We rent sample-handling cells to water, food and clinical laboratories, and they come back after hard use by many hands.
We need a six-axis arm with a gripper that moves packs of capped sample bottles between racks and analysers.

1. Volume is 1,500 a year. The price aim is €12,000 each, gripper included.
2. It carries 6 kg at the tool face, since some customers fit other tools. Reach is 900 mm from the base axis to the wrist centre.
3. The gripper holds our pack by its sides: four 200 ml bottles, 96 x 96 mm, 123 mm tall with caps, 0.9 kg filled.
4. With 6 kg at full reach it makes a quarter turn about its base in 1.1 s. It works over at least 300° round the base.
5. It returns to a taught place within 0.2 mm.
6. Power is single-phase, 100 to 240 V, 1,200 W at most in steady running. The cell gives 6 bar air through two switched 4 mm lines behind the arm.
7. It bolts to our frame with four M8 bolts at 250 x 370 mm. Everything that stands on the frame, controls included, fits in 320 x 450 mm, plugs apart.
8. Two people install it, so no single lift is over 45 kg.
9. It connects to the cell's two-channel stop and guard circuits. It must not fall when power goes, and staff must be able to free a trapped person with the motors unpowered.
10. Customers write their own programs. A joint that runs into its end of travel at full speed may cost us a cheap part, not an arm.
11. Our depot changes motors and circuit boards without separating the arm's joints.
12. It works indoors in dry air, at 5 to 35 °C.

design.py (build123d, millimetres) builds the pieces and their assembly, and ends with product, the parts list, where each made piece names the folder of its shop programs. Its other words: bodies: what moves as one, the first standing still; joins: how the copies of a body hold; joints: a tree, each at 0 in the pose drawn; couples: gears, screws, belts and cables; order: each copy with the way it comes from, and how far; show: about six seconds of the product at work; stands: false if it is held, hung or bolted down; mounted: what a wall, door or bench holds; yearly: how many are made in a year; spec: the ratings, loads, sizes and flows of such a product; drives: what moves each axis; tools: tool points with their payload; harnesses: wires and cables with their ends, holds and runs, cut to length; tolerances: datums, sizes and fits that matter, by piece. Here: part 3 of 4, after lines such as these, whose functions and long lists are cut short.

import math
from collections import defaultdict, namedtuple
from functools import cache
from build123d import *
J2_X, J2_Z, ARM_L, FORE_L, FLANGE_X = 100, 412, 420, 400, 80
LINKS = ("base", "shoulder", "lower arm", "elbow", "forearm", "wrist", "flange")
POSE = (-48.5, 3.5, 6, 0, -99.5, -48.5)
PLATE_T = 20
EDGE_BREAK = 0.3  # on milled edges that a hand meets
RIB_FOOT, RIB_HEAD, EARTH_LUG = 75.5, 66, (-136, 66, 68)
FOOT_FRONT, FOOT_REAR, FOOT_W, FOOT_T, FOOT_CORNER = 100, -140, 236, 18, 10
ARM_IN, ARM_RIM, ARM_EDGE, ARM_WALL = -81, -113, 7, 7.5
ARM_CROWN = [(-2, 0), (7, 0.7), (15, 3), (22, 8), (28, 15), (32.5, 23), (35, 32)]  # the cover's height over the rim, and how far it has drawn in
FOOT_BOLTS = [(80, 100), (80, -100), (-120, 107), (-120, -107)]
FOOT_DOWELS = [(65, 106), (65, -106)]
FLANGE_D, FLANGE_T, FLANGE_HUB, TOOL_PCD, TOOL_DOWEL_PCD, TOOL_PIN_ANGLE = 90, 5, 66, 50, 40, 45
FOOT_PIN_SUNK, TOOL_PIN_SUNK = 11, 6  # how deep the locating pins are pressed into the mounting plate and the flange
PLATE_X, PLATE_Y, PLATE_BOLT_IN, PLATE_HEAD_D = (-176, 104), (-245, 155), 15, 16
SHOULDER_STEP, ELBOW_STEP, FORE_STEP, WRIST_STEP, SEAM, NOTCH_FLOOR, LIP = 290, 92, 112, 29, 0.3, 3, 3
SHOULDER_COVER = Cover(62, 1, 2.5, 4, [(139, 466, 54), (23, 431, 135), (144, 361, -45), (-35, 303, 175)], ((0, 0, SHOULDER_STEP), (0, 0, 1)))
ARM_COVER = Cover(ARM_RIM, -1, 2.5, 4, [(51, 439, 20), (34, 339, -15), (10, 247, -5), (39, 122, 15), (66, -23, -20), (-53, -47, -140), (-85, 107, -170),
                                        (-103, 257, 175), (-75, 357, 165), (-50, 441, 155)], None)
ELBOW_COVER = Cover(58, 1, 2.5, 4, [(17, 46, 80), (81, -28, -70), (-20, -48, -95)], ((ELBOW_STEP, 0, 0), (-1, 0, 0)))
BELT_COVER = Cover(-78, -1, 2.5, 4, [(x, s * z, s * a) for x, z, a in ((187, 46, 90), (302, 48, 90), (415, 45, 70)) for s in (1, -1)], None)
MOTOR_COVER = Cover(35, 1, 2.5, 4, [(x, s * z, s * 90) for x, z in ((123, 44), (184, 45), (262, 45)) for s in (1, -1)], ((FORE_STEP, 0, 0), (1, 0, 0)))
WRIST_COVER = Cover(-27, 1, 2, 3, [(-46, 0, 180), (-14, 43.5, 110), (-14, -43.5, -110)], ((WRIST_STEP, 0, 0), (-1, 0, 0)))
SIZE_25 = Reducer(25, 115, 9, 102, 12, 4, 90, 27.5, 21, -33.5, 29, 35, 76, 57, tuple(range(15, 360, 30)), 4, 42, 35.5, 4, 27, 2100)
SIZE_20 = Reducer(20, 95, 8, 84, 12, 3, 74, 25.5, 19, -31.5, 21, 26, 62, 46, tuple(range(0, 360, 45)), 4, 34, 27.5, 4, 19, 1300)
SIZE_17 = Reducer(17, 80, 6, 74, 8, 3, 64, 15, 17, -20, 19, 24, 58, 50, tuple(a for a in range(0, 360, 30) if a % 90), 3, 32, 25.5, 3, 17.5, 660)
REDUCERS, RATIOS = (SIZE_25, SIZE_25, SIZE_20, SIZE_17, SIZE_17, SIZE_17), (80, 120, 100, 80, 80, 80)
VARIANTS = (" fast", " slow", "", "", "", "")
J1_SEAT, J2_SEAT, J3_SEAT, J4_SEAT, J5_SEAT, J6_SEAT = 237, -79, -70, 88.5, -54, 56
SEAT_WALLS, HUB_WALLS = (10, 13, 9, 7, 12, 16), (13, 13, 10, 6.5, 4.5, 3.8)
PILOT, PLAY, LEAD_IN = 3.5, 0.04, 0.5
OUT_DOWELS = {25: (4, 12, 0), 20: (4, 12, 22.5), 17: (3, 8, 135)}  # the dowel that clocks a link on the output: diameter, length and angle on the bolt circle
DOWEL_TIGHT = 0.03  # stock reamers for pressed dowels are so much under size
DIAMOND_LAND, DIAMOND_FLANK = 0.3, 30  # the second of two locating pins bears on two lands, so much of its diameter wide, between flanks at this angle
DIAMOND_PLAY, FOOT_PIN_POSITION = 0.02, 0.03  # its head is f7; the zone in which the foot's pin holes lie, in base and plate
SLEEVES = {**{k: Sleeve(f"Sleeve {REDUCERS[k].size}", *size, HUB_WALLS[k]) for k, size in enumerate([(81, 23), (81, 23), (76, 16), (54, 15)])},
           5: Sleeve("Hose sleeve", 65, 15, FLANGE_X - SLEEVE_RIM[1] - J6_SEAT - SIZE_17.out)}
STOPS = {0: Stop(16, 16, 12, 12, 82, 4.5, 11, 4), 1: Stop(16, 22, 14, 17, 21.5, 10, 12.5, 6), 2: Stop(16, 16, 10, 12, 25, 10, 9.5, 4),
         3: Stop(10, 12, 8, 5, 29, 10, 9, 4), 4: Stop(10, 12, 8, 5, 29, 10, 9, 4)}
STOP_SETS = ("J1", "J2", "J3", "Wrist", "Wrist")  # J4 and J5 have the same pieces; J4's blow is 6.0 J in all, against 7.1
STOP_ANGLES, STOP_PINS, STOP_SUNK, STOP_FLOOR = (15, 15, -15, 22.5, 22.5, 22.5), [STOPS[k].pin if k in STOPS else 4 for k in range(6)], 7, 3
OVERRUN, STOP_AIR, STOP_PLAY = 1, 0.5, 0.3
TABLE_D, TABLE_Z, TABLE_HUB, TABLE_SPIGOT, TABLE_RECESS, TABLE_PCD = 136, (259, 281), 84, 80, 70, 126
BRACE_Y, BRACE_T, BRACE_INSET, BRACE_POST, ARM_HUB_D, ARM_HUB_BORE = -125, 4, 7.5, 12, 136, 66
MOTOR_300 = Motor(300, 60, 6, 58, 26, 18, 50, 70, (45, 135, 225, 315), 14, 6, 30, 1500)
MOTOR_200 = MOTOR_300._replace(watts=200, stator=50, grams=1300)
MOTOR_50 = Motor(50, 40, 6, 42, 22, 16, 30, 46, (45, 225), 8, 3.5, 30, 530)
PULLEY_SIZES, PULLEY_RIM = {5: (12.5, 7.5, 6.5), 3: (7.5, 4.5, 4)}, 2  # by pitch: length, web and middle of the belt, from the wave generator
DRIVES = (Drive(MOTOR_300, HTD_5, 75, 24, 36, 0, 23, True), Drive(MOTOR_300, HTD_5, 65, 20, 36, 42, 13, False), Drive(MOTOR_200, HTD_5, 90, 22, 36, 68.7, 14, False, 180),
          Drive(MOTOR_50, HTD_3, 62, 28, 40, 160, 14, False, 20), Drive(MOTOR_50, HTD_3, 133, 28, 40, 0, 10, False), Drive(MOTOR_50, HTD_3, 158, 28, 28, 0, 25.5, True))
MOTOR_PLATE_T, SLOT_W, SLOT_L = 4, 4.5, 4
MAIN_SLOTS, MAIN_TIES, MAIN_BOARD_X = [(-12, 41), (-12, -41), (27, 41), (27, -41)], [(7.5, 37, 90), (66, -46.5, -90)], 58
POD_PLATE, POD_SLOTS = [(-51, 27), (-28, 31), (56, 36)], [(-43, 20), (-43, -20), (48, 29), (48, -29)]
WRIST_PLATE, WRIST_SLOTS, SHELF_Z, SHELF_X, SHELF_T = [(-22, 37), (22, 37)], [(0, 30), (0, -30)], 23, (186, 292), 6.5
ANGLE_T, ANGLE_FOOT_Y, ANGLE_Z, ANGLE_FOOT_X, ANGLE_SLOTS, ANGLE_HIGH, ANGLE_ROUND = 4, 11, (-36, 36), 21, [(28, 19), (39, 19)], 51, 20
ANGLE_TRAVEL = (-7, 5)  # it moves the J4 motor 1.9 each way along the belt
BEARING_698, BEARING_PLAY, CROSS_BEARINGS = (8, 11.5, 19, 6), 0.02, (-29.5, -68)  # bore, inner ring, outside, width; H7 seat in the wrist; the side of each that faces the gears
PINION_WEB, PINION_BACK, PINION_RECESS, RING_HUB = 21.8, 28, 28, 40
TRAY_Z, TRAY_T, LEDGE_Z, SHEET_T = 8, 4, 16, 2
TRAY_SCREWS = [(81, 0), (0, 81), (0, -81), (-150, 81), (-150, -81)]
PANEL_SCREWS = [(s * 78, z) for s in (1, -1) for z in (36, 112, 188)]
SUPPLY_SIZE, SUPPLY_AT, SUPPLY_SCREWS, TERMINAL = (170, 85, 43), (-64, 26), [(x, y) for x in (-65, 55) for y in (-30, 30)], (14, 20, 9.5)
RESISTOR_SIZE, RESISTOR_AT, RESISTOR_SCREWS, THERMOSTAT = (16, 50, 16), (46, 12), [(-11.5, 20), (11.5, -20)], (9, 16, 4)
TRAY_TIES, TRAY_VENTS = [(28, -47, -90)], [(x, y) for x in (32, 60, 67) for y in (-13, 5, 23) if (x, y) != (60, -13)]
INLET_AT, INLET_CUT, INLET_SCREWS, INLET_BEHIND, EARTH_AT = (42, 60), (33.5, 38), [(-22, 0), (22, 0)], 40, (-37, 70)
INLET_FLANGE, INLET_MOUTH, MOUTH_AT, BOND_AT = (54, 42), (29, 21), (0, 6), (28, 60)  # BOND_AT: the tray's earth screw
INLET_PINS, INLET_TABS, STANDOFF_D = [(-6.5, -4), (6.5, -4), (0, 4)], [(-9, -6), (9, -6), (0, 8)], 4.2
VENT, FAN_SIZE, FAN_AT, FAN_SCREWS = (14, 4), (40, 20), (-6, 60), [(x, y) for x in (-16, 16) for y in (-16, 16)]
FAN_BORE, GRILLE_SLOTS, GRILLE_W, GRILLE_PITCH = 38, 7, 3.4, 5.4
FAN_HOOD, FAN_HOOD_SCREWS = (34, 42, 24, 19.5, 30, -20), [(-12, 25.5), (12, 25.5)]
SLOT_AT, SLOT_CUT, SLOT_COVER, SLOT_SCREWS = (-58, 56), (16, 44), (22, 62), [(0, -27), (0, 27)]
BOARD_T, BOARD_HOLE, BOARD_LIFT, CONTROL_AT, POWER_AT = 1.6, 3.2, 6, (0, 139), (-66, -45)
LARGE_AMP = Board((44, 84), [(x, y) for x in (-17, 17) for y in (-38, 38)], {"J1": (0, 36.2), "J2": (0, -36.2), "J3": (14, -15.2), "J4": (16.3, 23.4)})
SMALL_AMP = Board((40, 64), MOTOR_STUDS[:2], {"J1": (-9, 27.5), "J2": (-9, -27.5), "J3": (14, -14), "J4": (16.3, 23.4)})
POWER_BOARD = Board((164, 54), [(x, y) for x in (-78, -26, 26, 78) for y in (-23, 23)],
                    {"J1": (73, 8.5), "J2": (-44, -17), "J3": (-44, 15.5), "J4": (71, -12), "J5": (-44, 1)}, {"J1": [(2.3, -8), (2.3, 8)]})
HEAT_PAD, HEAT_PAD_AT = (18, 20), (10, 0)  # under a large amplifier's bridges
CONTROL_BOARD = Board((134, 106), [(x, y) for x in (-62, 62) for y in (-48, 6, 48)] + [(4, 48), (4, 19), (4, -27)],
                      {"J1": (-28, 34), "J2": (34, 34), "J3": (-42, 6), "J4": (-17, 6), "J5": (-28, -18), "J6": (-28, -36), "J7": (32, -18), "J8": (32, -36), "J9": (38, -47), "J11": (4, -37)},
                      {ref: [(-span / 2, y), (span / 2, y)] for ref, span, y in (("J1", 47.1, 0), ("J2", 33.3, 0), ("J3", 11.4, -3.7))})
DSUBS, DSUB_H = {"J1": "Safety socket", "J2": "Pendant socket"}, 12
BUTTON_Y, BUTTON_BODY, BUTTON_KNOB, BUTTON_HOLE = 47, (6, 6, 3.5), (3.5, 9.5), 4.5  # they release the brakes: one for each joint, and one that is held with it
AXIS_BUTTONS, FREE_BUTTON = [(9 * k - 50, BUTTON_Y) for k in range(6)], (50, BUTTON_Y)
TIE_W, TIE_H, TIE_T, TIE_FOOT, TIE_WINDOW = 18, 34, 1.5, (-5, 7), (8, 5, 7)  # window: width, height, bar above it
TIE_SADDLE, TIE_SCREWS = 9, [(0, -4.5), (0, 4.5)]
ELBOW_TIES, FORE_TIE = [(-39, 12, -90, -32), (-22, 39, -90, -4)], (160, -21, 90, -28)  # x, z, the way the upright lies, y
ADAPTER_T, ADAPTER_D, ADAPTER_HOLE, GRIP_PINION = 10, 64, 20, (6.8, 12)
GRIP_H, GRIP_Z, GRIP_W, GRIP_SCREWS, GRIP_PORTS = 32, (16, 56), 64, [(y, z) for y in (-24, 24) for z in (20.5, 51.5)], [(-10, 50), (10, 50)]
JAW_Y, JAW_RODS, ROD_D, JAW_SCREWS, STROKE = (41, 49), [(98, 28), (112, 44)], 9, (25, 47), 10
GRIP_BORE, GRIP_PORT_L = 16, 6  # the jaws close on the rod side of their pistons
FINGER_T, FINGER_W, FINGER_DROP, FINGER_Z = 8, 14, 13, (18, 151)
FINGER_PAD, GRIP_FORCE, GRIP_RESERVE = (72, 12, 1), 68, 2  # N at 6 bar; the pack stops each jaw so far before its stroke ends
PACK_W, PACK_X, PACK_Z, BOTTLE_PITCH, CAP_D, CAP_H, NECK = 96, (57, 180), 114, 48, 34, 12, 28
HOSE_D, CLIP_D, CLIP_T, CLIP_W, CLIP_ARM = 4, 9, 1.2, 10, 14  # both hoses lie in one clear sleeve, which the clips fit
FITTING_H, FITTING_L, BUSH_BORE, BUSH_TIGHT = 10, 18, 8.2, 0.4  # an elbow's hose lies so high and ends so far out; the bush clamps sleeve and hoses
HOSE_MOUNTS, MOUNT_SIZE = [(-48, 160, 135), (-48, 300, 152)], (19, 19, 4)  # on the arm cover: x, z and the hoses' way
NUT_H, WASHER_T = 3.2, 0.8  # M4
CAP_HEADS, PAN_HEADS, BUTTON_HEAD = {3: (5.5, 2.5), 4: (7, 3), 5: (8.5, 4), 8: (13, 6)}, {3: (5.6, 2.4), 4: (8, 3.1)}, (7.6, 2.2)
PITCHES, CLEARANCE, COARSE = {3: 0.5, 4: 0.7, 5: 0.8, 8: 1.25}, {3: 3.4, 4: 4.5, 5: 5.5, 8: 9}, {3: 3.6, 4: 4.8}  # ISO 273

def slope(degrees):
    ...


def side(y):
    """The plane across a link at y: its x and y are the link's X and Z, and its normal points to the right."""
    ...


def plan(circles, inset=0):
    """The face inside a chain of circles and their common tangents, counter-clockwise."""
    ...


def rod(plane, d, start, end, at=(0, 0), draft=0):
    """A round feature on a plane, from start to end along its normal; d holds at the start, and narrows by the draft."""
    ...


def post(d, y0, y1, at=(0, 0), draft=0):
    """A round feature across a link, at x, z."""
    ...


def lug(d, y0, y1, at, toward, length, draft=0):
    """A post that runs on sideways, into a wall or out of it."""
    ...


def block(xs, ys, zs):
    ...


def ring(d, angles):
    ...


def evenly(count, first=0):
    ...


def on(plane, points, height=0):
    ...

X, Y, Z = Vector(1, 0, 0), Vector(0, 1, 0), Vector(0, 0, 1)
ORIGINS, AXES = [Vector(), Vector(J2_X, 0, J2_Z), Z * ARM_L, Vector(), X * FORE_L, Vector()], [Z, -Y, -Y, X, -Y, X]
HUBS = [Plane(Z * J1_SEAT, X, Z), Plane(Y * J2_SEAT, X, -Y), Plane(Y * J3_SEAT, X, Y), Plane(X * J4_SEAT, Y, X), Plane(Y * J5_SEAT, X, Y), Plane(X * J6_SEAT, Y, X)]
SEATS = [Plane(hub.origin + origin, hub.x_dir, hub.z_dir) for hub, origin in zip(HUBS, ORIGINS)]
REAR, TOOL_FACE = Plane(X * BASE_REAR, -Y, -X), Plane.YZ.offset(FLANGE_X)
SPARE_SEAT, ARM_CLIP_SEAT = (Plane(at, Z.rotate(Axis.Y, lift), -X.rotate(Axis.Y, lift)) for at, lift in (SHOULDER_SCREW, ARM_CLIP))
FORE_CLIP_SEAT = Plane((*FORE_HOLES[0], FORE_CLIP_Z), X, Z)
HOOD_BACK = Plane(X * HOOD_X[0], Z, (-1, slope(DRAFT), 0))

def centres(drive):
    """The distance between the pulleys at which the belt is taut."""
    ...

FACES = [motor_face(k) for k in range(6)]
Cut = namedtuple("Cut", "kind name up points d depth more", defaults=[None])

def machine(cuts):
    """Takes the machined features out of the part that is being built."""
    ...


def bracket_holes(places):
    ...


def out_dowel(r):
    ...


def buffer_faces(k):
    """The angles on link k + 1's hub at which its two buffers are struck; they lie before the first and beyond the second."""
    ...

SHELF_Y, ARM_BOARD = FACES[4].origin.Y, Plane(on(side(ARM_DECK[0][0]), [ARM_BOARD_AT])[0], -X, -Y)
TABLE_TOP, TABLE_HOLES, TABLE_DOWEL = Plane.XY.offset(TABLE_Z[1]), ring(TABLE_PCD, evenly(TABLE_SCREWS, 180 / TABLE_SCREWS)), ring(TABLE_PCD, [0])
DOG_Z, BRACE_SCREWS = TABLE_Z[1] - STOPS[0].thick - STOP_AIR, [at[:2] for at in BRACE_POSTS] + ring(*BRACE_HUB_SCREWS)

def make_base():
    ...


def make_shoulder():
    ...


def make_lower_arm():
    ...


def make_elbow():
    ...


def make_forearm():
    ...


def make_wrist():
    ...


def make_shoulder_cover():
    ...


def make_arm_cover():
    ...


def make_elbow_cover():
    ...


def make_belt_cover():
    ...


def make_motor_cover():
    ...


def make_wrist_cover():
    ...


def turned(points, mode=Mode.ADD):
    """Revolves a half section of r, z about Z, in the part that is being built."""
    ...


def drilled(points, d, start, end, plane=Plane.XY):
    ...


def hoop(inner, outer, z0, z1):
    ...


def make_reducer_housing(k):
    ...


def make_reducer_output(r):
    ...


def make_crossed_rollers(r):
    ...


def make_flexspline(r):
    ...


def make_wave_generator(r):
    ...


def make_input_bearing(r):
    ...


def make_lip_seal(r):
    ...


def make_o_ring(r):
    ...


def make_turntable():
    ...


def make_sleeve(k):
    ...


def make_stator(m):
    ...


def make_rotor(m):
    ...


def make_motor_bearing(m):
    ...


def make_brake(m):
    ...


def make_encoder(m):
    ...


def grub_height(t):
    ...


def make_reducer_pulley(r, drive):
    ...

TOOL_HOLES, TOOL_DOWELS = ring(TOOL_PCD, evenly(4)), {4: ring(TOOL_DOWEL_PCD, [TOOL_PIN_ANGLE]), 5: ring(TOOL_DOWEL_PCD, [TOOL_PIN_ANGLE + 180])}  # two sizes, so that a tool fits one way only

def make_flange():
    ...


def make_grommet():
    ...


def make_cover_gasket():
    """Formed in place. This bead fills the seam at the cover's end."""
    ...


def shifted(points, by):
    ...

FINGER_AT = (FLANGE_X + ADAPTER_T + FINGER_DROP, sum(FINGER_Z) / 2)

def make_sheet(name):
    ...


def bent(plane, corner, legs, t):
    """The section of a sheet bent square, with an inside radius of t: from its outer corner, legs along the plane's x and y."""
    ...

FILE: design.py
J4_MOTOR = Plane(FACES[3].location * Rot(0, 0, DRIVES[3].turn))
ANGLE_CORNER = (J4_MOTOR.origin.X + ANGLE_T, ANGLE_FOOT_Y)
ANGLE_LEGS = (ANGLE_FOOT_X - ANGLE_CORNER[0], ANGLE_HIGH)

def make_motor_angle():
    with BuildPart() as angle:
        extrude(bent(Plane.XY.offset(ANGLE_Z[0]), ANGLE_CORNER, ANGLE_LEGS, ANGLE_T), ANGLE_Z[1] - ANGLE_Z[0], dir=Z)
        fillet(angle.edges().filter_by(Axis.X).group_by(Axis.Y)[-1], ANGLE_ROUND)
        drilled([(0, 0)], MOTOR_50.pilot + 0.3, 0, ANGLE_T, J4_MOTOR)
        drilled(ring(MOTOR_50.pcd, MOTOR_50.holes), 4, 0, ANGLE_T, J4_MOTOR)
        add([lug(SLOT_W, ANGLE_FOOT_Y, ANGLE_FOOT_Y + ANGLE_T, (x, z + ANGLE_TRAVEL[0]), 90, ANGLE_TRAVEL[1] - ANGLE_TRAVEL[0]) for x, z in ANGLE_SLOTS], mode=Mode.SUBTRACT)
    return angle.part


def make_cable_bracket():
    """The harness lies along the saddle, and the tie goes round both, through the window."""
    wide, high, bar = TIE_WINDOW
    with BuildPart() as bracket:
        extrude(bent(Plane.XZ, (TIE_FOOT[1] + TIE_T, 0), (TIE_FOOT[0] - TIE_FOOT[1] - TIE_T, TIE_H / 2), TIE_T), TIE_W / 2, both=True)
        extrude(bent(Plane.XZ, (TIE_FOOT[1], TIE_H), (TIE_SADDLE, -TIE_H / 2), TIE_T), TIE_W / 2, both=True)
        ends = bracket.edges().filter_by(Axis.Z).group_by(Axis.X)
        fillet(ends[0] + ends[-1], 2)
        with BuildSketch(Plane.YZ.offset(TIE_FOOT[1])):
            with Locations((0, TIE_H - bar - high / 2)):
                RectangleRounded(wide, high, 1)
        extrude(amount=TIE_T, mode=Mode.SUBTRACT)
        drilled(TIE_SCREWS, CLEARANCE[3], 0, TIE_T)
    return bracket.part


def make_fan_hood():
    """Roof, front and two cheeks, open below. The bead of silicone along its upper edge and down both sides is left out."""
    (front, wide, deep, roof, top, low), t = FAN_HOOD, TIE_T
    with BuildPart() as hood:
        extrude(bent(Plane.YZ, (roof, 0), (top - roof, deep / 2), t), front / 2, both=True)
        extrude(bent(Plane.YZ, (roof + t, deep), (low - roof - t, -deep / 2), t), front / 2, both=True)
        for s in (1, -1):
            extrude(bent(Plane.XY.offset(2.5 * t), (s * wide / 2, roof + t), (-s * 4 * t, low - roof - t), t), deep - 5 * t, dir=Z)
        drilled(FAN_HOOD_SCREWS, CLEARANCE[3], 0, t)
    return hood.part


# ---------------------------------------------------------------- electrics
def make_board(board):
    with BuildPart() as bare:
        with BuildSketch():
            Rectangle(*board.size)
            with Locations(*board.holes, *[at for ref, pegs in board.pegs.items() for at in shifted(pegs, board.sockets[ref])]):
                Circle(BOARD_HOLE / 2, mode=Mode.SUBTRACT)
        extrude(amount=BOARD_T)
    return bare.part


def make_dsub(ref):
    """IEC 60807-3 socket, upright on the control board, with its two jack posts."""
    span = math.dist(*CONTROL_BOARD.pegs[ref])
    with BuildPart() as dsub:
        with BuildSketch():
            RectangleRounded(span + 6, 12.5, 1)
        extrude(amount=DSUB_H / 2)
        with BuildSketch() as shell:
            Trapezoid(span - 8, 7.9, 80, rotation=180)
            fillet(shell.vertices(), 2.5)
            with GridLocations(span, 0, 2, 1):
                RegularPolygon(2.4, 6, major_radius=False)
                Circle(1.2, mode=Mode.SUBTRACT)
            for y, count in ((1.42, round(span / 2.77) - 4), (-1.42, round(span / 2.77) - 5)):
                with Locations((0, y)), GridLocations(2.77, 0, count, 1):
                    Circle(0.55, mode=Mode.SUBTRACT)
        extrude(amount=DSUB_H)
    return dsub.part


def make_button():
    with BuildPart() as button:  # case and plunger are drawn as one
        Box(*BUTTON_BODY, align=(Align.CENTER, Align.CENTER, Align.MIN))
        add(rod(Plane.XY, BUTTON_KNOB[0], 0, BUTTON_KNOB[1]))
    return button.part


def terminals(end, count):
    """The mouths of the supply's screw terminals: mains at its rear end, 48 V at its front end."""
    return [Vector(end * (SUPPLY_SIZE[0] - TERMINAL[0]) / 2, (k - (count - 1) / 2) * TERMINAL[2], TERMINAL[1] + 10) for k in range(count)]


def make_supply():
    length, width, height = SUPPLY_SIZE
    with BuildPart() as supply:
        Box(length, width, TERMINAL[1], align=(Align.CENTER, Align.CENTER, Align.MIN))
        Box(length - 2 * TERMINAL[0], width, height, align=(Align.CENTER, Align.CENTER, Align.MIN))
        with Locations(*terminals(-1, 3), *terminals(1, 5)):
            Box(10, TERMINAL[2] - 1, 11, align=(Align.CENTER, Align.CENTER, Align.MAX))
        with Locations((0, 0, height)), GridLocations(10, 0, 12, 1):
            Box(4, width - 20, 2, mode=Mode.SUBTRACT)
        drilled(SUPPLY_SCREWS, 4, 0, 7)
    return supply.part


def make_resistor():
    width, length, height = RESISTOR_SIZE
    with BuildPart() as resistor:
        Box(width, length, height, align=(Align.CENTER, Align.CENTER, Align.MIN))
        chamfer(resistor.edges().filter_by(Axis.Y).group_by(Axis.Z)[-1], 3)
        with Locations(*RESISTOR_SCREWS):
            Box(8, 10, 2.5, align=(Align.CENTER, Align.CENTER, Align.MIN))
        add(post(2, -length / 2 - 8, length / 2 + 8, (0, height / 2)))
        with Locations((0, 0, height)):
            Box(*THERMOSTAT, align=(Align.CENTER, Align.CENTER, Align.MIN))
        drilled(RESISTOR_SCREWS, 3.2, 0, 2.5)
    return resistor.part


def make_fan():
    """It blows into the base; the air leaves through the tray and the relief in the foot, and through the key holes in the neck."""
    wide, deep = FAN_SIZE
    with BuildPart() as fan:  # rotor and frame are drawn as one
        with BuildSketch():
            RectangleRounded(wide, wide, 3)
            Circle(FAN_BORE / 2, mode=Mode.SUBTRACT)
            Circle(FAN_BORE / 4)
        extrude(amount=deep)
        with Locations((0, 0, deep - 1)), PolarLocations(0, 2, 45, 180):
            Box(wide, 2, 2)
        add([Rot(0, 0, a) * Pos(0, 0, deep / 2) * Rot(50, 0, 0) * block((6, FAN_BORE / 2 - 1), (-6, 6), (-0.4, 0.4)) for a in evenly(5)])
        drilled(FAN_SCREWS, 3, 0, 8)
    return fan.part


def make_heat_pad():
    with BuildPart() as pad:  # as it sits, pressed from 7 mm
        Box(*HEAT_PAD, BOARD_LIFT, align=(Align.CENTER, Align.CENTER, Align.MIN))
    return pad.part


def make_inlet():
    """IEC 60320 C20, with a fuse drawer and a mains filter."""
    with BuildPart() as inlet:
        with BuildSketch():
            RectangleRounded(*INLET_FLANGE, 8)
        extrude(amount=3)
        with BuildSketch():
            RectangleRounded(INLET_CUT[0] - 0.4, INLET_CUT[1] - 0.4, 2)
        extrude(amount=-INLET_BEHIND)
        with BuildSketch(Plane.XY.offset(3)), Locations(MOUTH_AT):
            RectangleRounded(*INLET_MOUTH, 3.5)
        extrude(amount=-16.5, mode=Mode.SUBTRACT)
        with Locations(*on(Plane.XY, shifted(INLET_PINS, MOUTH_AT), -14)):
            Box(5, 2, 15.5, align=(Align.CENTER, Align.CENTER, Align.MIN))
        with Locations(*on(Plane.XY, INLET_TABS, -INLET_BEHIND)):
            Box(0.8, 6.3, 16)
        with BuildSketch(Plane.XY.offset(3)), Locations((0, -12)):
            Rectangle(24, 8)
            Rectangle(23, 7, mode=Mode.SUBTRACT)
        extrude(amount=-1.5, mode=Mode.SUBTRACT)
        drilled(INLET_SCREWS, CLEARANCE[3], 0, 3)
    return inlet.part


# ---------------------------------------------------------------- mounting plate, gripper and bottles
PLATE_BOLTS = [(x, y) for x in (PLATE_X[0] + PLATE_BOLT_IN, PLATE_X[1] - PLATE_BOLT_IN) for y in (PLATE_Y[0] + PLATE_BOLT_IN, PLATE_Y[1] - PLATE_BOLT_IN)]
PLATE_CUTS = [Cut("pocket", "frame bolts", Z, on(Plane.XY, PLATE_BOLTS), CLEARANCE[8], PLATE_T), Cut("pocket", "frame bolts' heads", Z, on(Plane.XY, PLATE_BOLTS), PLATE_HEAD_D, 9),
              Cut("tap", "foot bolts", Z, on(Plane.XY, FOOT_BOLTS), 8, 16), Cut("ream", "foot dowels", Z, on(Plane.XY, FOOT_DOWELS), 6 - DOWEL_TIGHT, FOOT_PIN_SUNK + 1),
              Cut("drill", "chip outlets", -Z, on(Plane.XY, FOOT_BOLTS, -PLATE_T), CLEARANCE[8], 1)]  # they open the tapped holes below
ADAPTER_CUTS = [Cut("pocket", "hose way", Z, [Z * ADAPTER_T], ADAPTER_HOLE, ADAPTER_T), Cut("pocket", "screw heads", Z, on(Plane.XY, TOOL_HOLES, ADAPTER_T), 10, 6),
                Cut("drill", "tool screws", Z, on(Plane.XY, TOOL_HOLES, ADAPTER_T), CLEARANCE[5], ADAPTER_T + 1),
                *[Cut("ream", "dowel", Z, on(Plane.XY, at, ADAPTER_T), d, ADAPTER_T + 1) for d, at in TOOL_DOWELS.items()],
                Cut("tap", "gripper screws", Z, on(Plane.XY, GRIP_SCREWS, ADAPTER_T), 4, ADAPTER_T + 1.5)]
ADAPTER_PLAN = [(0, 0, ADAPTER_D / 2), (GRIP_W / 2 - 3, GRIP_Z[1] - 2, 3), (3 - GRIP_W / 2, GRIP_Z[1] - 2, 3)]
GRIP_X = (FLANGE_X + ADAPTER_T, FLANGE_X + ADAPTER_T + GRIP_H)


def plate_blank():
    with BuildPart() as blank:
        add(block(PLATE_X, PLATE_Y, (-PLATE_T, 0)))
        fillet(blank.edges().filter_by(Axis.Z), 1)
    return blank.part


def make_mounting_plate():
    with BuildPart() as plate:
        add(plate_blank())
        chamfer(plate.edges().filter_by(Plane.XY), EDGE_BREAK)
        machine(PLATE_CUTS)
        chamfer(plate.edges().group_by(Axis.Z)[-1].filter_by(GeomType.CIRCLE).filter_by(lambda e: abs(2 * e.radius - PLATE_HEAD_D) < 0.01), EDGE_BREAK)
    return plate.part


def make_adapter():
    with BuildPart() as adapter:
        extrude(plan(ADAPTER_PLAN), ADAPTER_T)
        machine(ADAPTER_CUTS)
    return adapter.part


def make_gripper_body():
    with BuildPart() as body:
        add(block(GRIP_X, (-GRIP_W / 2, GRIP_W / 2), GRIP_Z))
        chamfer(body.edges().filter_by(Axis.Y), 1)
        drilled([(x, at) for x, z in JAW_RODS for at in (z, sum(GRIP_Z) - z)], ROD_D + 0.06, -GRIP_W, GRIP_W, side(0))
        drilled([(0, sum(GRIP_Z) / 2)], GRIP_PINION[0] + 0.6, GRIP_X[0], GRIP_X[0] + GRIP_PINION[1] + 0.4, Plane.YZ)
        drilled(GRIP_SCREWS, CLEARANCE[4], *GRIP_X, Plane.YZ)
        drilled(GRIP_PORTS, 5, GRIP_X[1], GRIP_X[1] - GRIP_PORT_L, Plane.YZ)
    return body.part


def make_gripper_pinion():
    with BuildPart() as pinion:  # it runs in the racks of two piston rods
        add(rod(Plane.YZ.offset(GRIP_X[0] + 0.2), GRIP_PINION[0], 0, GRIP_PINION[1], (0, sum(GRIP_Z) / 2)))
    return pinion.part


def make_gripper_jaw():
    with BuildPart() as jaw:
        add(block((GRIP_X[0] + 1, GRIP_X[1] - 1), JAW_Y, GRIP_Z))
        chamfer(jaw.edges().filter_by(Axis.Y), 1)
        add([post(ROD_D, JAW_Y[0], STROKE - GRIP_W / 2, at) for at in JAW_RODS])
        drilled([(FINGER_AT[0], z) for z in JAW_SCREWS], 4, -JAW_Y[1], -JAW_Y[0] - 0.2, side(0))
    return jaw.part


def make_finger_pad():
    with BuildPart() as pad:
        Box(*FINGER_PAD, align=(Align.CENTER, Align.CENTER, Align.MIN))
    return pad.part


def make_fitting():
    """An elbow: the hose comes along +y."""
    with BuildPart() as fitting:
        turned([(0, -4), (2.5, -4), (2.5, 0), (5.5, 0), (5.5, FITTING_H + 5), (4.5, FITTING_H + 6), (0, FITTING_H + 6)])
        hexagon(12, 4, 4, Mode.ADD)
        add([post(d, -start, -end, (0, FITTING_H)) for d, start, end in ((10.5, 0, FITTING_L - 2.5), (8, FITTING_L - 2.5, FITTING_L - 1.4), (10, FITTING_L - 1.4, FITTING_L))])
        drilled([(0, FITTING_H)], HOSE_D + 0.2, 3, FITTING_L, side(0))
        drilled([(0, FITTING_H)], 3, -1.5, 3, side(0))
        drilled([(0, 0)], 2.5, -4, FITTING_H)
    return fitting.part


def make_hose_clip():
    """The hoses run along y; the screw is at the origin."""
    with BuildPart() as clip:
        add(post(CLIP_D + 2 * CLIP_T, -CLIP_W / 2, CLIP_W / 2, (-CLIP_ARM, CLIP_D / 2 + CLIP_T)))
        add(block((-CLIP_ARM, CLIP_W / 2), (-CLIP_W / 2, CLIP_W / 2), (0, 2 * CLIP_T)))
        fillet(clip.edges().filter_by(Axis.Z).group_by(Axis.X)[-1], CLIP_W / 2 - 0.5)
        add(post(CLIP_D, -CLIP_W, CLIP_W, (-CLIP_ARM, CLIP_D / 2 + CLIP_T)), mode=Mode.SUBTRACT)
        drilled([(0, 0)], 4.4, 0, 2 * CLIP_T)
    return clip.part


def make_tie_mount():
    """The hoses run along x; the tie goes under the bridge."""
    length, width, height = MOUNT_SIZE
    with BuildPart() as mount:
        Box(length, width, 1.5, align=(Align.CENTER, Align.CENTER, Align.MIN))
        Box(length / 2, width / 3, height, align=(Align.CENTER, Align.CENTER, Align.MIN))
        add(block((-2.5, 2.5), (-width, width), (1.5, height - 1)), mode=Mode.SUBTRACT)
    return mount.part


BOTTLES = [(x * BOTTLE_PITCH / 2, y * BOTTLE_PITCH / 2) for x in (1, -1) for y in (1, -1)]


def make_bottle_pack():
    """Four square bottles joined side by side, standing on z = 0."""
    neck, wide = PACK_X[1] - PACK_X[0] - CAP_H - 2, PACK_W - BOTTLE_PITCH
    with BuildPart() as bottle:
        with BuildSketch():
            RectangleRounded(wide, wide, 12)
        extrude(amount=neck)
        fillet(bottle.edges().group_by(Axis.Z)[-1], 9.5)
        fillet(bottle.edges().group_by(Axis.Z)[0], 4)
        add(rod(Plane.XY, NECK, neck, neck + CAP_H))
    with BuildPart() as pack:
        with Locations(*BOTTLES):
            add(bottle.part)
        with BuildSketch(Plane.XY.offset(4)):
            RectangleRounded(PACK_W - 3, PACK_W - 3, 14)
        extrude(amount=neck - 24)
    return pack.part


def make_bottle_cap():
    with BuildPart() as cap:
        add(rod(Plane.XY, CAP_D, -CAP_H, 0))
        fillet(cap.edges().group_by(Axis.Z)[-1], 1.5)
        drilled([(0, 0)], NECK, -CAP_H, -2)
    return cap.part


# ---------------------------------------------------------------- standard parts
def shank(d, length):
    return [(0, -length), (d * 0.4, -length), (d / 2, d * 0.1 - length), (d / 2, 0)]


def hexagon(across, z, depth, mode=Mode.SUBTRACT):
    with BuildSketch(Plane.XY.offset(z)) as sketch:
        RegularPolygon(across / 2, 6, major_radius=False)
    extrude(sketch.sketch, -depth, mode=mode)


def make_cap_screw(d, length):
    head, key = CAP_HEADS[d]
    with BuildPart() as screw:
        turned(shank(d, length) + [(head / 2, 0), (head / 2, d * 0.9), (head * 0.45, d), (0, d)])
        hexagon(key, d, d * 0.55)
    return screw.part


def make_pan_screw(d, length):
    head, high = PAN_HEADS[d]
    with BuildPart() as screw:
        turned(shank(d, length) + [(head / 2, 0), (head / 2, high), (0, high)])
        fillet(screw.edges().group_by(Axis.Z)[-1], high / 2)
        with Locations((0, 0, high)), PolarLocations(0, 2, angular_range=180):
            Box(d, d / 5, high, mode=Mode.SUBTRACT)
    return screw.part


def make_button_screw(d, length):
    head, high = BUTTON_HEAD
    with BuildPart() as screw:
        turned(shank(d, length) + [(head / 2, 0), (head / 2, high), (0, high)])
        fillet(screw.edges().group_by(Axis.Z)[-1], high - 0.2)
        hexagon(2.5, high, 1.3)
    return screw.part


def make_set_screw(d, length):
    with BuildPart() as screw:
        turned(shank(d, length) + [(0, 0)])
        hexagon(d / 2, 0, d / 2)
    return screw.part


def make_washer(bore, outside, thick):
    with BuildPart() as washer:
        turned(hoop(bore / 2, outside / 2, 0, thick))
    return washer.part


def make_lock_washer():
    with BuildPart() as washer:
        add(make_washer(4.3, 8, 0.8))
        with PolarLocations(4, 8):
            Box(2, 1, 2, mode=Mode.SUBTRACT)
    return washer.part


def make_spring_washer():
    with BuildPart() as washer:  # pressed flat
        add(make_washer(8.2, 14.8, 2))
        add(block((0, 8), (-0.3, 0.3), (0, 2)), mode=Mode.SUBTRACT)
    return washer.part


def make_nut():
    with BuildPart() as nut:
        turned([(2, 0), (3.5, 0), (4.1, 0.45), (4.1, NUT_H - 0.45), (3.5, NUT_H), (2, NUT_H)])
        hexagon(7, NUT_H, NUT_H, Mode.INTERSECT)
    return nut.part


def make_clinch_nut():
    with BuildPart() as nut:
        turned([(1.5, -0.9), (STANDOFF_D / 2, -0.9), (STANDOFF_D / 2, 0), (3.15, 0), (3.15, 1.5), (1.5, 1.5)])
    return nut.part


def make_dowel(d, length):
    with BuildPart() as dowel:
        add(rod(Plane.XY, d, 0, length))
        chamfer(dowel.edges().filter_by(GeomType.CIRCLE), d / 10)
    return dowel.part


def make_diamond_pin(d, length, sunk):
    """Its head is relieved along X, the way to the round pin."""
    land = DIAMOND_LAND * d / 2
    tip = math.sqrt((d - DIAMOND_PLAY) ** 2 / 4 - land ** 2) + land / slope(DIAMOND_FLANK)
    with BuildPart() as pin:
        add(make_dowel(d, length))
        with BuildSketch(Plane.XY.offset(sunk)):
            Circle(d)
            Polygon((tip * slope(DIAMOND_FLANK), 0), (0, tip), (-tip * slope(DIAMOND_FLANK), 0), (0, -tip), align=None, mode=Mode.SUBTRACT)
        extrude(amount=length - sunk, mode=Mode.SUBTRACT)
        turned(hoop((d - DIAMOND_PLAY) / 2, d, sunk, length), Mode.SUBTRACT)
    return pin.part


def make_hexagon_standoff():
    with BuildPart() as standoff:
        turned(shank(3, 6) + [(0, 0)])
        hexagon(5.5, BOARD_LIFT, BOARD_LIFT, Mode.ADD)
        drilled([(0, 0)], 3, BOARD_LIFT, 1.5)
    return standoff.part


# ---------------------------------------------------------------- the copies, listed in the order in which they go together
# Cap screws are class 12.9, and all screws in the drives and links go in with medium thread locker; no join is listed for it
FRAMES = [Pos(0, 0, PLATE_T) * Rot(0, 0, 180)]
for origin, axis, angle in zip(ORIGINS, AXES, POSE):
    FRAMES.append(FRAMES[-1] * Location(origin, axis, angle))
PLACES, BODIES, ORDER, JOINS, NAMED = defaultdict(list), defaultdict(list, base=[]), [], [], {}


def point(place, at=(0, 0, 0)):
    return [round(v, 3) for v in (place * Pos(at)).position]


def way(place, along=Z):
    return [round(v, 6) for v in (place * Pos(along)).position - place.position]


def place_of(name):
    piece, number = name.rsplit("-", 1)
    return PLACES[piece][int(number) - 1]


def copy_of(piece, body, place):
    PLACES[piece].append(place)
    BODIES[body].append(f"{piece}-{len(PLACES[piece])}")
    return BODIES[body][-1]


def step(steps, names, place, come=Z, travel=40):
    steps.append({"put": names, "from": way(place, come), "travel": travel})
    return names


def put(steps, piece, body, place, points=((0, 0),), come=Z, travel=40, pressed_in=None):
    """One step: a copy at each of the points (x, y and perhaps a turn) on a place."""
    names = [copy_of(piece, body, place * Pos(*p[:2]) * Rot(0, 0, p[2] if p[2:] else 0)) for p in points]
    JOINS.extend([name, pressed_in, "press"] for name in names if pressed_in)
    return step(steps, names, place, come, travel)


def group(name):
    ORDER.append({"group": name, "steps": []})
    return ORDER[-1]["steps"]


def up(place, height):
    return place * Pos(0, 0, height)


def down(place, height=0):
    return up(place, height) * Rot(180, 0, 0)


def washered(steps, body, place, points):
    put(steps, "Washer M4", body, place, points)
    put(steps, "Screw M4x12", body, up(place, WASHER_T), points)


def fit_brackets(steps, body, place, points):
    names = put(steps, "Cable bracket", body, place, points)
    put(steps, "Screw M3x6", body, up(place, TIE_T), bracket_holes(points))
    return names


def fit_board(steps, piece, board, body, place, screw="Pan screw M3x6"):
    name, = put(steps, piece, body, place, travel=20)
    put(steps, screw, body, up(place, BOARD_T), board.holes, travel=15)
    return name


def fit_large_amplifier(steps, k, place, sink, screw="Pan screw M3x6"):
    JOINS.append(put(steps, "Heat pad", LINKS[k], up(place, -BOARD_LIFT), [HEAT_PAD_AT]) + [sink, "glue"])
    NAMED[f"J{k + 1}", "amplifier"] = fit_board(steps, "Large amplifier", LARGE_AMP, LINKS[k], place, screw)


def fit_pulley(steps, drive, body, place):
    """A bought pulley, its middle on the place, with its set screw on the shaft's flat."""
    t, middle = drive.tooth, place if drive.hub_in else down(place)
    name, = put(steps, f"Pulley {t.pitch}M {drive.small}", body, middle, come=Z if drive.hub_in else -Z)
    put(steps, "Set screw M%dx%d" % t.grub, body, middle * Pos(drive.motor.flat + t.grub[1], 0, grub_height(t)) * Rot(0, 90, 0), travel=12)
    return name


def fit_reducer(k):
    r, joint, seat = REDUCERS[k], f"J{k + 1}", FRAMES[k] * SEATS[k].location
    fixed, output, rotor, bench = LINKS[k], LINKS[k + 1], joint + " input", group(joint + " reducer")
    shaft = seat * Rot(0, 0, POSE[4]) if k == 5 else FRAMES[k] * Plane(SEATS[k].origin, FACES[k].x_dir, SEATS[k].z_dir).location
    # rollers and one-piece bearings run between two bodies, and are listed with the one that holds their outer race
    parts = [("Wave generator", rotor, shaft), ("Flexspline", output, seat), ("Reducer housing", fixed, seat), ("Reducer output", output, FRAMES[k + 1] * HUBS[k].location),
             ("Crossed rollers", fixed, seat), ("Lip seal", fixed, seat), ("Input bearing", fixed, up(seat, -r.depth)), ("Input bearing", output, seat)]
    NAMED[joint, "reducer"] = step(bench, [copy_of(f"{part} {r.size}{VARIANTS[k]}", body, place) for part, body, place in parts], seat)
    put(bench, f"O ring {r.size}", fixed, up(seat, -4), come=-Z)
    if k < 5:
        NAMED[joint, "driven"], = put(bench, f"Reducer pulley {r.size}", rotor, up(shaft, r.inn), come=-Z)
    else:
        put(bench, "Ring gear", rotor, up(shaft, -J6_SEAT), come=-Z)
    pitch = DRIVES[k].tooth.pitch
    put(bench, "Screw M3x12" if pitch == 5 else "Screw M3x8", rotor, down(shaft, r.inn - PULLEY_SIZES[pitch][1]), ring(r.in_pcd, evenly(6)))
    step(ORDER, [f"@{joint} reducer"], seat, travel=80)
    flange, screws = up(seat, r.flange) * Rot(0, 0, STOP_ANGLES[k]), ring(r.pcd, evenly(r.screws, -180 / r.screws))
    dowel = f"Hardened dowel {STOP_PINS[k]}x{STOP_SUNK + r.out}" if k in STOPS else "Dowel 4x12"
    put(ORDER, dowel, fixed, up(flange, -r.flange - STOP_SUNK), ring(r.pcd, [0]), pressed_in=fixed.capitalize() + "-1")
    if k in STOPS:
        put(ORDER, STOP_SETS[k] + " stop block", fixed, flange)
        put(ORDER, {0: "Screw M4x20", 1: "Screw M4x25", 2: "Screw M3x20", 3: "Screw M3x16", 4: "Screw M3x16"}[k], fixed, up(flange, STOP_FLOOR), [screws.pop(0), screws.pop(0)])
    put(ORDER, {25: "Screw M4x18", 20: "Screw M3x16", 17: "Screw M3x12"}[r.size], fixed, flange, screws)


def fit_buffers(steps, k, holder):
    hub, (low, high), thick = FRAMES[k + 1] * HUBS[k].location, buffer_faces(k), STOPS[k].thick
    z, come = (REDUCERS[k].out - PILOT + STOP_AIR, -Z) if k else (DOG_Z - J1_SEAT, Z)
    for place, hand in ((up(hub * Rot(0, 0, high), z), 1), (down(hub * Rot(0, 0, low), z + thick), -1)):
        JOINS.append(put(steps, STOP_SETS[k] + " buffer", LINKS[k + 1], place, come=come * hand) + [holder, "glue"])


def fit_link(k):
    """What joint k moves, on the reducer's output: a link, or at J1 the turntable. Its dowels are pressed in on the bench, so that no bearing takes the force."""
    r, body, hub = REDUCERS[k], LINKS[k + 1], FRAMES[k + 1] * HUBS[k].location
    (d, length, _), piece = OUT_DOWELS[r.size], body.capitalize() if k else "Turntable"
    bench, place = group(piece.lower()), FRAMES[k + 1] * (TOOL_FACE.location if k == 5 else Pos())
    name, = step(bench, [copy_of(piece, body, place)], hub)
    put(bench, f"Dowel {d}x{length}", body, up(hub, r.out - length / 2), out_dowel(r), come=-Z, pressed_in=name)
    if k == 0:
        put(bench, "Dowel 4x12", body, up(place, TABLE_Z[1] - 6), TABLE_DOWEL, pressed_in=name)
    if k == 5:
        put(bench, "Dowel 5x12", body, up(place, -TOOL_PIN_SUNK), TOOL_DOWELS[5], pressed_in=name)
        put(bench, "Diamond pin 4x12", body, up(place, -TOOL_PIN_SUNK), [(*TOOL_DOWELS[4][0], TOOL_PIN_ANGLE)], pressed_in=name)
    if k in STOPS:
        fit_buffers(bench, k, name)
    step(ORDER, ["@" + piece.lower()], hub, travel=200 if k in (1, 2) else 60)
    screw = ("Screw M4x20", "Screw M4x20", "Screw M4x18", "Screw M3x12", "Screw M3x10", "Screw M3x10")[k]
    put(ORDER, screw, body, up(hub, r.out + HUB_WALLS[k]), ring(r.out_pcd, r.out_angles), travel=35 if k < 2 else 25)
    if k < 4:
        fit_sleeve(k, name)


def fit_sleeve(k, holder):
    rim = up(FRAMES[k + 1] * HUBS[k].location, REDUCERS[k].out + SLEEVES[k].wall)
    put(ORDER, SLEEVES[k].name, LINKS[k + 1], rim, travel=SLEEVES[k].length + (20 if k < 2 else 6), pressed_in=holder)


def fit_shoulder():
    """It shuts the dog and its buffers in. J1 is turned until the screws stand over the key holes."""
    table = FRAMES[1]
    put(ORDER, "Stop dog", "shoulder", down(table * Rot(0, 0, STOP_ANGLES[0] + 180), DOG_Z + STOPS[0].thick), come=-Z)
    put(ORDER, "Shoulder", "shoulder", table, travel=60)
    put(ORDER, "Screw M4x30", "shoulder", down(table, TABLE_Z[0]), TABLE_HOLES, travel=300)


def build_motor(k):
    """Motor k with its plate and pulley, on the bench."""
    drive, joint, body, face = DRIVES[k], f"J{k + 1}", LINKS[min(k, 4)], FRAMES[min(k, 4)] * FACES[k].location
    m, bench, case = drive.motor, group(joint + " motor"), face * Rot(0, 0, drive.turn)
    shaft = face * Rot(0, 0, 180 / drive.small * (drive.belt % 2))
    parts = [("Stator", body, case), ("Rotor", joint + " rotor", shaft), ("Encoder", body, case), ("Brake", body, case), ("Motor bearing", body, case), ("Motor bearing", body, up(case, 7 - m.stator))]
    NAMED[joint, "motor"] = step(bench, [copy_of(f"{part} {m.watts} W", owner, place) for part, owner, place in parts], face)
    if k == 3:
        plate, = put(bench, "Motor angle", body, FRAMES[k], come=X)
    else:
        plate, = put(bench, ("Main motor plate", "Pod motor plate", "Wrist motor plate")[k // 2], body, face)
    put(bench, "Screw M4x10", body, down(case, -m.flange), ring(m.pcd, [-a for a in m.holes]), travel=110)
    NAMED[joint, "driver"] = fit_pulley(bench, drive, joint + " rotor", up(shaft, drive.over))
    if k == 1:
        NAMED[joint, "ties"] = fit_brackets(bench, body, down(face), [(x, -y, -a) for x, y, a in MAIN_TIES])
    if k < 2:
        put(bench, "Standoff M3x10", body, down(face * Pos(MAIN_BOARD_X, 0), MOTOR_PLATE_T), LARGE_AMP.holes, come=-Z, pressed_in=plate)
        fit_large_amplifier(bench, k, down(face * Pos(MAIN_BOARD_X, 0), -BOARD_LIFT), plate)
    if k == 3:
        fit_small_amplifier(bench, k)
    return bench, face


def fit_small_amplifier(steps, k):
    m, body = DRIVES[k].motor, LINKS[min(k, 4)]
    back = down(place_of(NAMED[f"J{k + 1}", "motor"][0]), -m.stator - m.brake - m.encoder) * Rot(0, 0, 90 * (k == 3))
    put(steps, "Hexagon standoff", body, back, SMALL_AMP.holes)
    NAMED[f"J{k + 1}", "amplifier"] = fit_board(steps, "Small amplifier", SMALL_AMP, body, up(back, BOARD_LIFT), "Pan screw M3x5")


def fit_motor(k):
    """The motor goes in at the slack end of its slots, the belt is laid on, and the motor is slid taut; here the belt comes with the motor"""
    (bench, face), drive, joint, body = build_motor(k), DRIVES[k], f"J{k + 1}", LINKS[min(k, 4)]
    if k < 5:
        put(bench, joint + " belt", body, up(face, drive.over))
    if k == 3:
        ORDER.append({"put": ["@J4 motor"], "path": [way(FRAMES[k], leg) for leg in (Y * (LIP + 0.5), X * -8, Y * 120)]})
        washered(ORDER, body, FRAMES[k] * Plane(Y * (ANGLE_FOOT_Y + ANGLE_T), X, Y).location, [(x, -z) for x, z in ANGLE_SLOTS])
        return
    step(ORDER, [f"@{joint} motor"], face, -Z if k < 2 else Z, 240 if k < 2 else 130)
    washered(ORDER, body, down(face) if k < 2 else up(face, MOTOR_PLATE_T), (MAIN_SLOTS, POD_SLOTS, WRIST_SLOTS)[k // 2])
    if k == 5:
        put(ORDER, joint + " belt", body, up(face, drive.over))
    if k > 3:
        fit_small_amplifier(ORDER, k)


def across(k, y, hand=1):
    """A place on link k that looks to the left, or with hand -1 to the right."""
    return FRAMES[k] * Plane(Y * y, X, Y * hand).location


def seen(points, hand=1):
    """Points x, z and angle, as they lie on such a place."""
    return [(p[0], -hand * p[1], -hand * p[2]) for p in points]


def fit_cover(k, piece, cover):
    put(ORDER, piece, LINKS[k], FRAMES[k], come=Y * cover.way, travel=90)
    put(ORDER, f"Screw M{cover.m}x10", LINKS[k], up(across(k, cover.rim, cover.way), NOTCH_FLOOR), seen(cover.screws, cover.way))

def fit_cross_shaft():
    shaft, body = FRAMES[4] * Pos(FORE_L, 0) * side(0).location, "cross shaft"
    rings = [[copy_of("Bearing inner ring", body, place), copy_of("Bearing outer ring", outer, place)]
             for outer, place in zip(("wrist", "J5 input"), (up(shaft, -y) for y in CROSS_BEARINGS))]
    step(ORDER, rings[0], shaft, -Z)
    put(ORDER, "Cross shaft", body, shaft, travel=100)
    step(ORDER, rings[1], shaft)
    # the bearing in the wrist is bonded against its shoulder and locates the shaft; the other is pressed home by both rings at once, and its C4 clearance takes the two fits
    JOINS.extend([[rings[0][1], "Wrist-1", "glue"], [rings[1][1], NAMED["J5", "reducer"][0], "press"], *[[inner, "Cross shaft-1", "press"] for inner, _ in rings]])
    put(ORDER, "Pinion", body, shaft, come=-Z, travel=80)
    put(ORDER, "Large washer M4", body, down(shaft, PINION_WEB), travel=80)
    put(ORDER, "Button screw M4x8", body, down(shaft, PINION_WEB - 1), travel=80)


def fit_tray():
    bench, tray = group("tray"), up(FRAMES[0], TRAY_Z - TRAY_T)
    top = up(tray, TRAY_T)
    put(bench, "Tray", "base", tray)
    put(bench, "Standoff M3x10", "base", tray * Pos(POWER_AT), POWER_BOARD.holes, come=-Z, pressed_in="Tray-1")
    fit_board(bench, "Power board", POWER_BOARD, "base", up(top * Pos(POWER_AT), BOARD_LIFT))
    put(bench, "Braking resistor", "base", top * Pos(RESISTOR_AT))
    put(bench, "Pan screw M3x6", "base", up(top * Pos(RESISTOR_AT), 2.5), RESISTOR_SCREWS)
    NAMED["tray ties"] = fit_brackets(bench, "base", top, TRAY_TIES)
    put(bench, "Lock washer M4", "base", top * Pos(BOND_AT))
    put(bench, "Pan screw M4x6", "base", up(top * Pos(BOND_AT), WASHER_T))
    put(bench, "Power supply", "base", top * Pos(SUPPLY_AT))
    put(bench, "Button screw M4x8", "base", down(tray * Pos(SUPPLY_AT)), SUPPLY_SCREWS)
    step(ORDER, ["@tray"], tray, -Z, 80)
    put(ORDER, "Button screw M4x12", "base", down(tray), TRAY_SCREWS)
    earth = FRAMES[0] * Plane(EARTH_LUG, Z, -X).location
    put(ORDER, "Lock washer M4", "base", earth)
    put(ORDER, "Earth screw", "base", up(earth, WASHER_T))


def fit_panel():
    bench, panel = group("controller"), FRAMES[0] * REAR.location
    face, board = up(panel, SHEET_T), up(panel * Pos(CONTROL_AT), -BOARD_LIFT - BOARD_T)
    put(bench, "Control board", "base", board)
    for ref, piece in DSUBS.items():
        JOINS.append(put(bench, piece, "base", up(board, BOARD_T), [CONTROL_BOARD.sockets[ref]]) + ["Control board-1", "solder"])
    JOINS.extend([name, "Control board-1", "solder"] for name in put(bench, "Release button", "base", up(board, BOARD_T), [FREE_BUTTON, *AXIS_BUTTONS]))
    bench = group("rear panel")
    put(bench, "Rear panel", "base", panel)
    put(bench, "Standoff M3x8", "base", down(face * Pos(CONTROL_AT)), [(x, -y) for x, y in CONTROL_BOARD.holes], come=-Z, pressed_in="Rear panel-1")
    put(bench, "Clinch nut M3", "base", down(panel), [(x, -y) for x, y in shifted(INLET_SCREWS, INLET_AT) + shifted(SLOT_SCREWS, SLOT_AT) + shifted(FAN_HOOD_SCREWS, FAN_AT)], pressed_in="Rear panel-1")
    step(bench, ["@controller"], board, -Z)
    put(bench, "Pan screw M3x6", "base", down(panel * Pos(CONTROL_AT), -BOARD_LIFT - BOARD_T), [(x, -y) for x, y in CONTROL_BOARD.holes])
    put(bench, "Mains inlet", "base", face * Pos(INLET_AT), travel=70)
    put(bench, "Pan screw M3x8", "base", up(face * Pos(INLET_AT), 3), INLET_SCREWS)
    put(bench, "Fan", "base", down(panel * Pos(FAN_AT)))
    put(bench, "Pan screw M3x8", "base", face * Pos(FAN_AT), FAN_SCREWS)
    put(bench, "Slot cover", "base", face * Pos(SLOT_AT))
    put(bench, "Pan screw M3x6", "base", up(face * Pos(SLOT_AT), TIE_T), SLOT_SCREWS)
    put(bench, "Earth stud", "base", face * Pos(EARTH_AT))
    for behind in (0, WASHER_T + NUT_H):
        put(bench, "Lock washer M4", "base", down(panel * Pos(EARTH_AT), -behind))
        put(bench, "Nut M4", "base", down(panel * Pos(EARTH_AT), -behind - WASHER_T))
    put(bench, "Fan hood", "base", face * Pos(FAN_AT))
    put(bench, "Pan screw M3x6", "base", up(face * Pos(FAN_AT), TIE_T), FAN_HOOD_SCREWS)
    step(ORDER, ["@rear panel"], panel, travel=80)
    put(ORDER, "Button screw M4x8", "base", face, PANEL_SCREWS)


def fit_gripper():
    hand, face = FRAMES[6], FRAMES[6] * TOOL_FACE.location
    put(ORDER, "Gripper adapter", "flange", face)
    put(ORDER, "Screw M5x10", "flange", up(face, ADAPTER_T - 6), TOOL_HOLES)
    put(ORDER, "Hose bush", "flange", face, pressed_in="Gripper adapter-1")
    jaws = {"near jaw": hand, "far jaw": hand * Pos(0, 0, sum(GRIP_Z)) * Rot(180, 0, 0)}
    step(ORDER, [copy_of("Gripper body", "flange", hand), copy_of("Gripper pinion", "gripper pinion", hand), *[copy_of("Gripper jaw", *jaw) for jaw in jaws.items()]], face)
    put(ORDER, "Screw M4x40", "flange", up(face, ADAPTER_T + GRIP_H), GRIP_SCREWS)
    put(ORDER, "Air fitting", "flange", up(face, ADAPTER_T + GRIP_H), GRIP_PORTS)
    for jaw, s in zip(jaws, (1, -1)):
        finger = hand * Plane((FINGER_AT[0], s * JAW_Y[1], FINGER_AT[1]), Z, Y * s).location
        name, = put(ORDER, "Finger", jaw, finger)
        JOINS.append(put(ORDER, "Finger pad", jaw, down(finger), [(FINGER_Z[1] - FINGER_AT[1] - FINGER_PAD[0] / 2 - 1, 0)]) + [name, "glue"])
        put(ORDER, "Screw M4x14", jaw, up(finger, FINGER_T), [(z - FINGER_AT[1], 0) for z in JAW_SCREWS])


def fit_bottles():
    bench, pack = group("bottles"), FRAMES[6] * Plane((PACK_X[1], 0, PACK_Z), Y, -X).location
    put(bench, "Bottle pack", "flange", pack)
    put(bench, "Bottle cap", "flange", up(pack, PACK_X[1] - PACK_X[0]), BOTTLES, pressed_in="Bottle pack-1")  # the caps are screwed on
    step(ORDER, ["@bottles"], FRAMES[6], travel=120)


def fit_clip(k, plane, turn=0):
    put(ORDER, "Hose clip", LINKS[k], FRAMES[k] * plane.location, [(0, 0, turn)])
    put(ORDER, "Screw M4x8", LINKS[k], up(FRAMES[k] * plane.location, 2 * CLIP_T))


put(ORDER, "Base", "base", FRAMES[0])
fit_reducer(0)
fit_link(0)
fit_shoulder()
fit_motor(0)
for k in (1, 2, 3):
    fit_reducer(k)
    fit_motor(k)
    fit_link(k)
    if k == 2:
        NAMED["elbow ties"] = [fit_brackets(ORDER, "elbow", across(3, at[3]), seen([at]))[0] for at in ELBOW_TIES]
put(ORDER, "Hexagon standoff", "lower arm", FRAMES[2] * ARM_BOARD.location, LARGE_AMP.holes, travel=70)
fit_large_amplifier(ORDER, 2, up(FRAMES[2] * ARM_BOARD.location, BOARD_LIFT), "Lower arm-1", "Pan screw M3x5")
put(ORDER, "Arm brace", "lower arm", across(2, BRACE_Y, -1))
put(ORDER, "Screw M4x12", "lower arm", across(2, BRACE_Y - BRACE_T, -1), BRACE_SCREWS)
NAMED["forearm ties"] = fit_brackets(ORDER, "forearm", across(4, FORE_TIE[3]), seen([FORE_TIE]))
fit_reducer(4)
fit_link(4)
fit_cross_shaft()
fit_reducer(5)
fit_link(5)
fit_motor(4)
NAMED["J6", "driven"] = fit_pulley(ORDER, DRIVES[5], "cross shaft", FRAMES[4] * FACES[5].location * Pos(centres(DRIVES[5]), 0, DRIVES[5].over))
fit_motor(5)
fit_tray()
fit_panel()
for k, piece, cover in ((1, "Shoulder cover", SHOULDER_COVER), (2, "Arm cover", ARM_COVER), (3, "Elbow cover", ELBOW_COVER), (4, "Belt cover", BELT_COVER),
                        (4, "Motor cover", MOTOR_COVER), (5, "Wrist cover", WRIST_COVER)):
    fit_cover(k, piece, cover)
ORDER.append({"put": [copy_of("Cover gasket", "wrist", FRAMES[5])], "in_place": "poured"})
JOINS.append(["Cover gasket-1", "Wrist-1", "glue"])
fit_sleeve(5, "Flange-1")
put(ORDER, "Grommet", "wrist", FRAMES[5] * HOOD_BACK.location, travel=20)
put(ORDER, "Button screw M4x8", "shoulder", FRAMES[1] * SPARE_SEAT.location)
stand = group("mounting plate")
put(stand, "Mounting plate", "base", FRAMES[0])
put(stand, "Dowel 6x24", "base", up(FRAMES[0], -FOOT_PIN_SUNK), FOOT_DOWELS[:1], pressed_in="Mounting plate-1")
put(stand, "Diamond pin 6x24", "base", up(FRAMES[0], -FOOT_PIN_SUNK), [(*FOOT_DOWELS[1], 90)], pressed_in="Mounting plate-1")
step(ORDER, ["@mounting plate"], FRAMES[0], -Z)  # in the cell the arm is lowered onto the plate
put(ORDER, "Washer M8", "base", up(FRAMES[0], FOOT_T), FOOT_BOLTS)
put(ORDER, "Spring washer M8", "base", up(FRAMES[0], FOOT_T + 1.6), FOOT_BOLTS)
put(ORDER, "Screw M8x35", "base", up(FRAMES[0], FOOT_T + 3.6), FOOT_BOLTS)
fit_clip(2, ARM_CLIP_SEAT, 20)
fit_clip(4, FORE_CLIP_SEAT)
JOINS += [[mount, "Arm cover-1", "glue"] for mount in put(ORDER, "Tie mount", "lower arm", across(2, ARM_RIM - ARM_CROWN[-1][0], -1), HOSE_MOUNTS)]
fit_gripper()
fit_bottles()


def copies(piece, shape):
    return [place * shape for place in PLACES[piece]]


if __name__ == "__main__":
    assembly = Compound(children=[
        *copies("Mounting plate", make_mounting_plate()),  # Mounting plate
        *copies("Base", make_base()),  # Base
        *copies("Turntable", make_turntable()),  # Turntable
        *copies("Shoulder", make_shoulder()),  # Shoulder
        *copies("Lower arm", make_lower_arm()),  # Lower arm
        *copies("Arm brace", make_sheet("arm brace")),  # Arm brace
        *copies("Elbow", make_elbow()),  # Elbow
        *copies("Forearm", make_forearm()),  # Forearm
        *copies("Wrist", make_wrist()),  # Wrist
        *copies("Flange", make_flange()),  # Flange
        *copies("Shoulder cover", make_shoulder_cover()),  # Shoulder cover
        *copies("Arm cover", make_arm_cover()),  # Arm cover
        *copies("Elbow cover", make_elbow_cover()),  # Elbow cover
        *copies("Belt cover", make_belt_cover()),  # Belt cover
        *copies("Motor cover", make_motor_cover()),  # Motor cover
        *copies("Wrist cover", make_wrist_cover()),  # Wrist cover
        *copies("Grommet", make_grommet()),  # Grommet
        *copies("Cover gasket", make_cover_gasket()),  # Cover gasket
        *copies("Reducer housing 25 fast", make_reducer_housing(0)),  # Reducer housing 25 fast
        *copies("Reducer output 25 fast", make_reducer_output(SIZE_25)),  # Reducer output 25 fast
        *copies("Crossed rollers 25 fast", make_crossed_rollers(SIZE_25)),  # Crossed rollers 25 fast
        *copies("Flexspline 25 fast", make_flexspline(SIZE_25)),  # Flexspline 25 fast
        *copies("Wave generator 25 fast", make_wave_generator(SIZE_25)),  # Wave generator 25 fast
        *copies("Input bearing 25 fast", make_input_bearing(SIZE_25)),  # Input bearing 25 fast
        *copies("Lip seal 25 fast", make_lip_seal(SIZE_25)),  # Lip seal 25 fast
        *copies("Reducer housing 25 slow", make_reducer_housing(1)),  # Reducer housing 25 slow
        *copies("Reducer output 25 slow", make_reducer_output(SIZE_25)),  # Reducer output 25 slow
        *copies("Crossed rollers 25 slow", make_crossed_rollers(SIZE_25)),  # Crossed rollers 25 slow
        *copies("Flexspline 25 slow", make_flexspline(SIZE_25)),  # Flexspline 25 slow
        *copies("Wave generator 25 slow", make_wave_generator(SIZE_25)),  # Wave generator 25 slow
        *copies("Input bearing 25 slow", make_input_bearing(SIZE_25)),  # Input bearing 25 slow
        *copies("Lip seal 25 slow", make_lip_seal(SIZE_25)),  # Lip seal 25 slow
        *copies("Reducer housing 20", make_reducer_housing(2)),  # Reducer housing 20
        *copies("Reducer output 20", make_reducer_output(SIZE_20)),  # Reducer output 20
        *copies("Crossed rollers 20", make_crossed_rollers(SIZE_20)),  # Crossed rollers 20
        *copies("Flexspline 20", make_flexspline(SIZE_20)),  # Flexspline 20
        *copies("Wave generator 20", make_wave_generator(SIZE_20)),  # Wave generator 20
        *copies("Input bearing 20", make_input_bearing(SIZE_20)),  # Input bearing 20
        *copies("Lip seal 20", make_lip_seal(SIZE_20)),  # Lip seal 20
        *copies("Reducer housing 17", make_reducer_housing(3)),  # Reducer housing 17
        *copies("Reducer output 17", make_reducer_output(SIZE_17)),  # Reducer output 17
        *copies("Crossed rollers 17", make_crossed_rollers(SIZE_17)),  # Crossed rollers 17
        *copies("Flexspline 17", make_flexspline(SIZE_17)),  # Flexspline 17
        *copies("Wave generator 17", make_wave_generator(SIZE_17)),  # Wave generator 17
        *copies("Input bearing 17", make_input_bearing(SIZE_17)),  # Input bearing 17
        *copies("Lip seal 17", make_lip_seal(SIZE_17)),  # Lip seal 17
        *copies("O ring 25", make_o_ring(SIZE_25)),  # O ring 25
        *copies("Reducer pulley 25", make_reducer_pulley(SIZE_25, DRIVES[0])),  # Reducer pulley 25
        *copies("Sleeve 25", make_sleeve(0)),  # Sleeve 25
        *copies("O ring 20", make_o_ring(SIZE_20)),  # O ring 20
        *copies("Reducer pulley 20", make_reducer_pulley(SIZE_20, DRIVES[2])),  # Reducer pulley 20
        *copies("Sleeve 20", make_sleeve(2)),  # Sleeve 20
        *copies("O ring 17", make_o_ring(SIZE_17)),  # O ring 17
        *copies("Reducer pulley 17", make_reducer_pulley(SIZE_17, DRIVES[3])),  # Reducer pulley 17
        *copies("Sleeve 17", make_sleeve(3)),  # Sleeve 17
        *copies("Hose sleeve", make_sleeve(5)),  # Hose sleeve
        *copies("Stator 300 W", make_stator(MOTOR_300)),  # Stator 300 W
        *copies("Rotor 300 W", make_rotor(MOTOR_300)),  # Rotor 300 W
        *copies("Motor bearing 300 W", make_motor_bearing(MOTOR_300)),  # Motor bearing 300 W
        *copies("Brake 300 W", make_brake(MOTOR_300)),  # Brake 300 W
        *copies("Encoder 300 W", make_encoder(MOTOR_300)),  # Encoder 300 W
        *copies("Stator 200 W", make_stator(MOTOR_200)),  # Stator 200 W
        *copies("Rotor 200 W", make_rotor(MOTOR_200)),  # Rotor 200 W
        *copies("Motor bearing 200 W", make_motor_bearing(MOTOR_200)),  # Motor bearing 200 W
        *copies("Brake 200 W", make_brake(MOTOR_200)),  # Brake 200 W
        *copies("Encoder 200 W", make_encoder(MOTOR_200)),  # Encoder 200 W
        *copies("Stator 50 W", make_stator(MOTOR_50)),  # Stator 50 W
        *copies("Rotor 50 W", make_rotor(MOTOR_50)),  # Rotor 50 W
        *copies("Motor bearing 50 W", make_motor_bearing(MOTOR_50)),  # Motor bearing 50 W
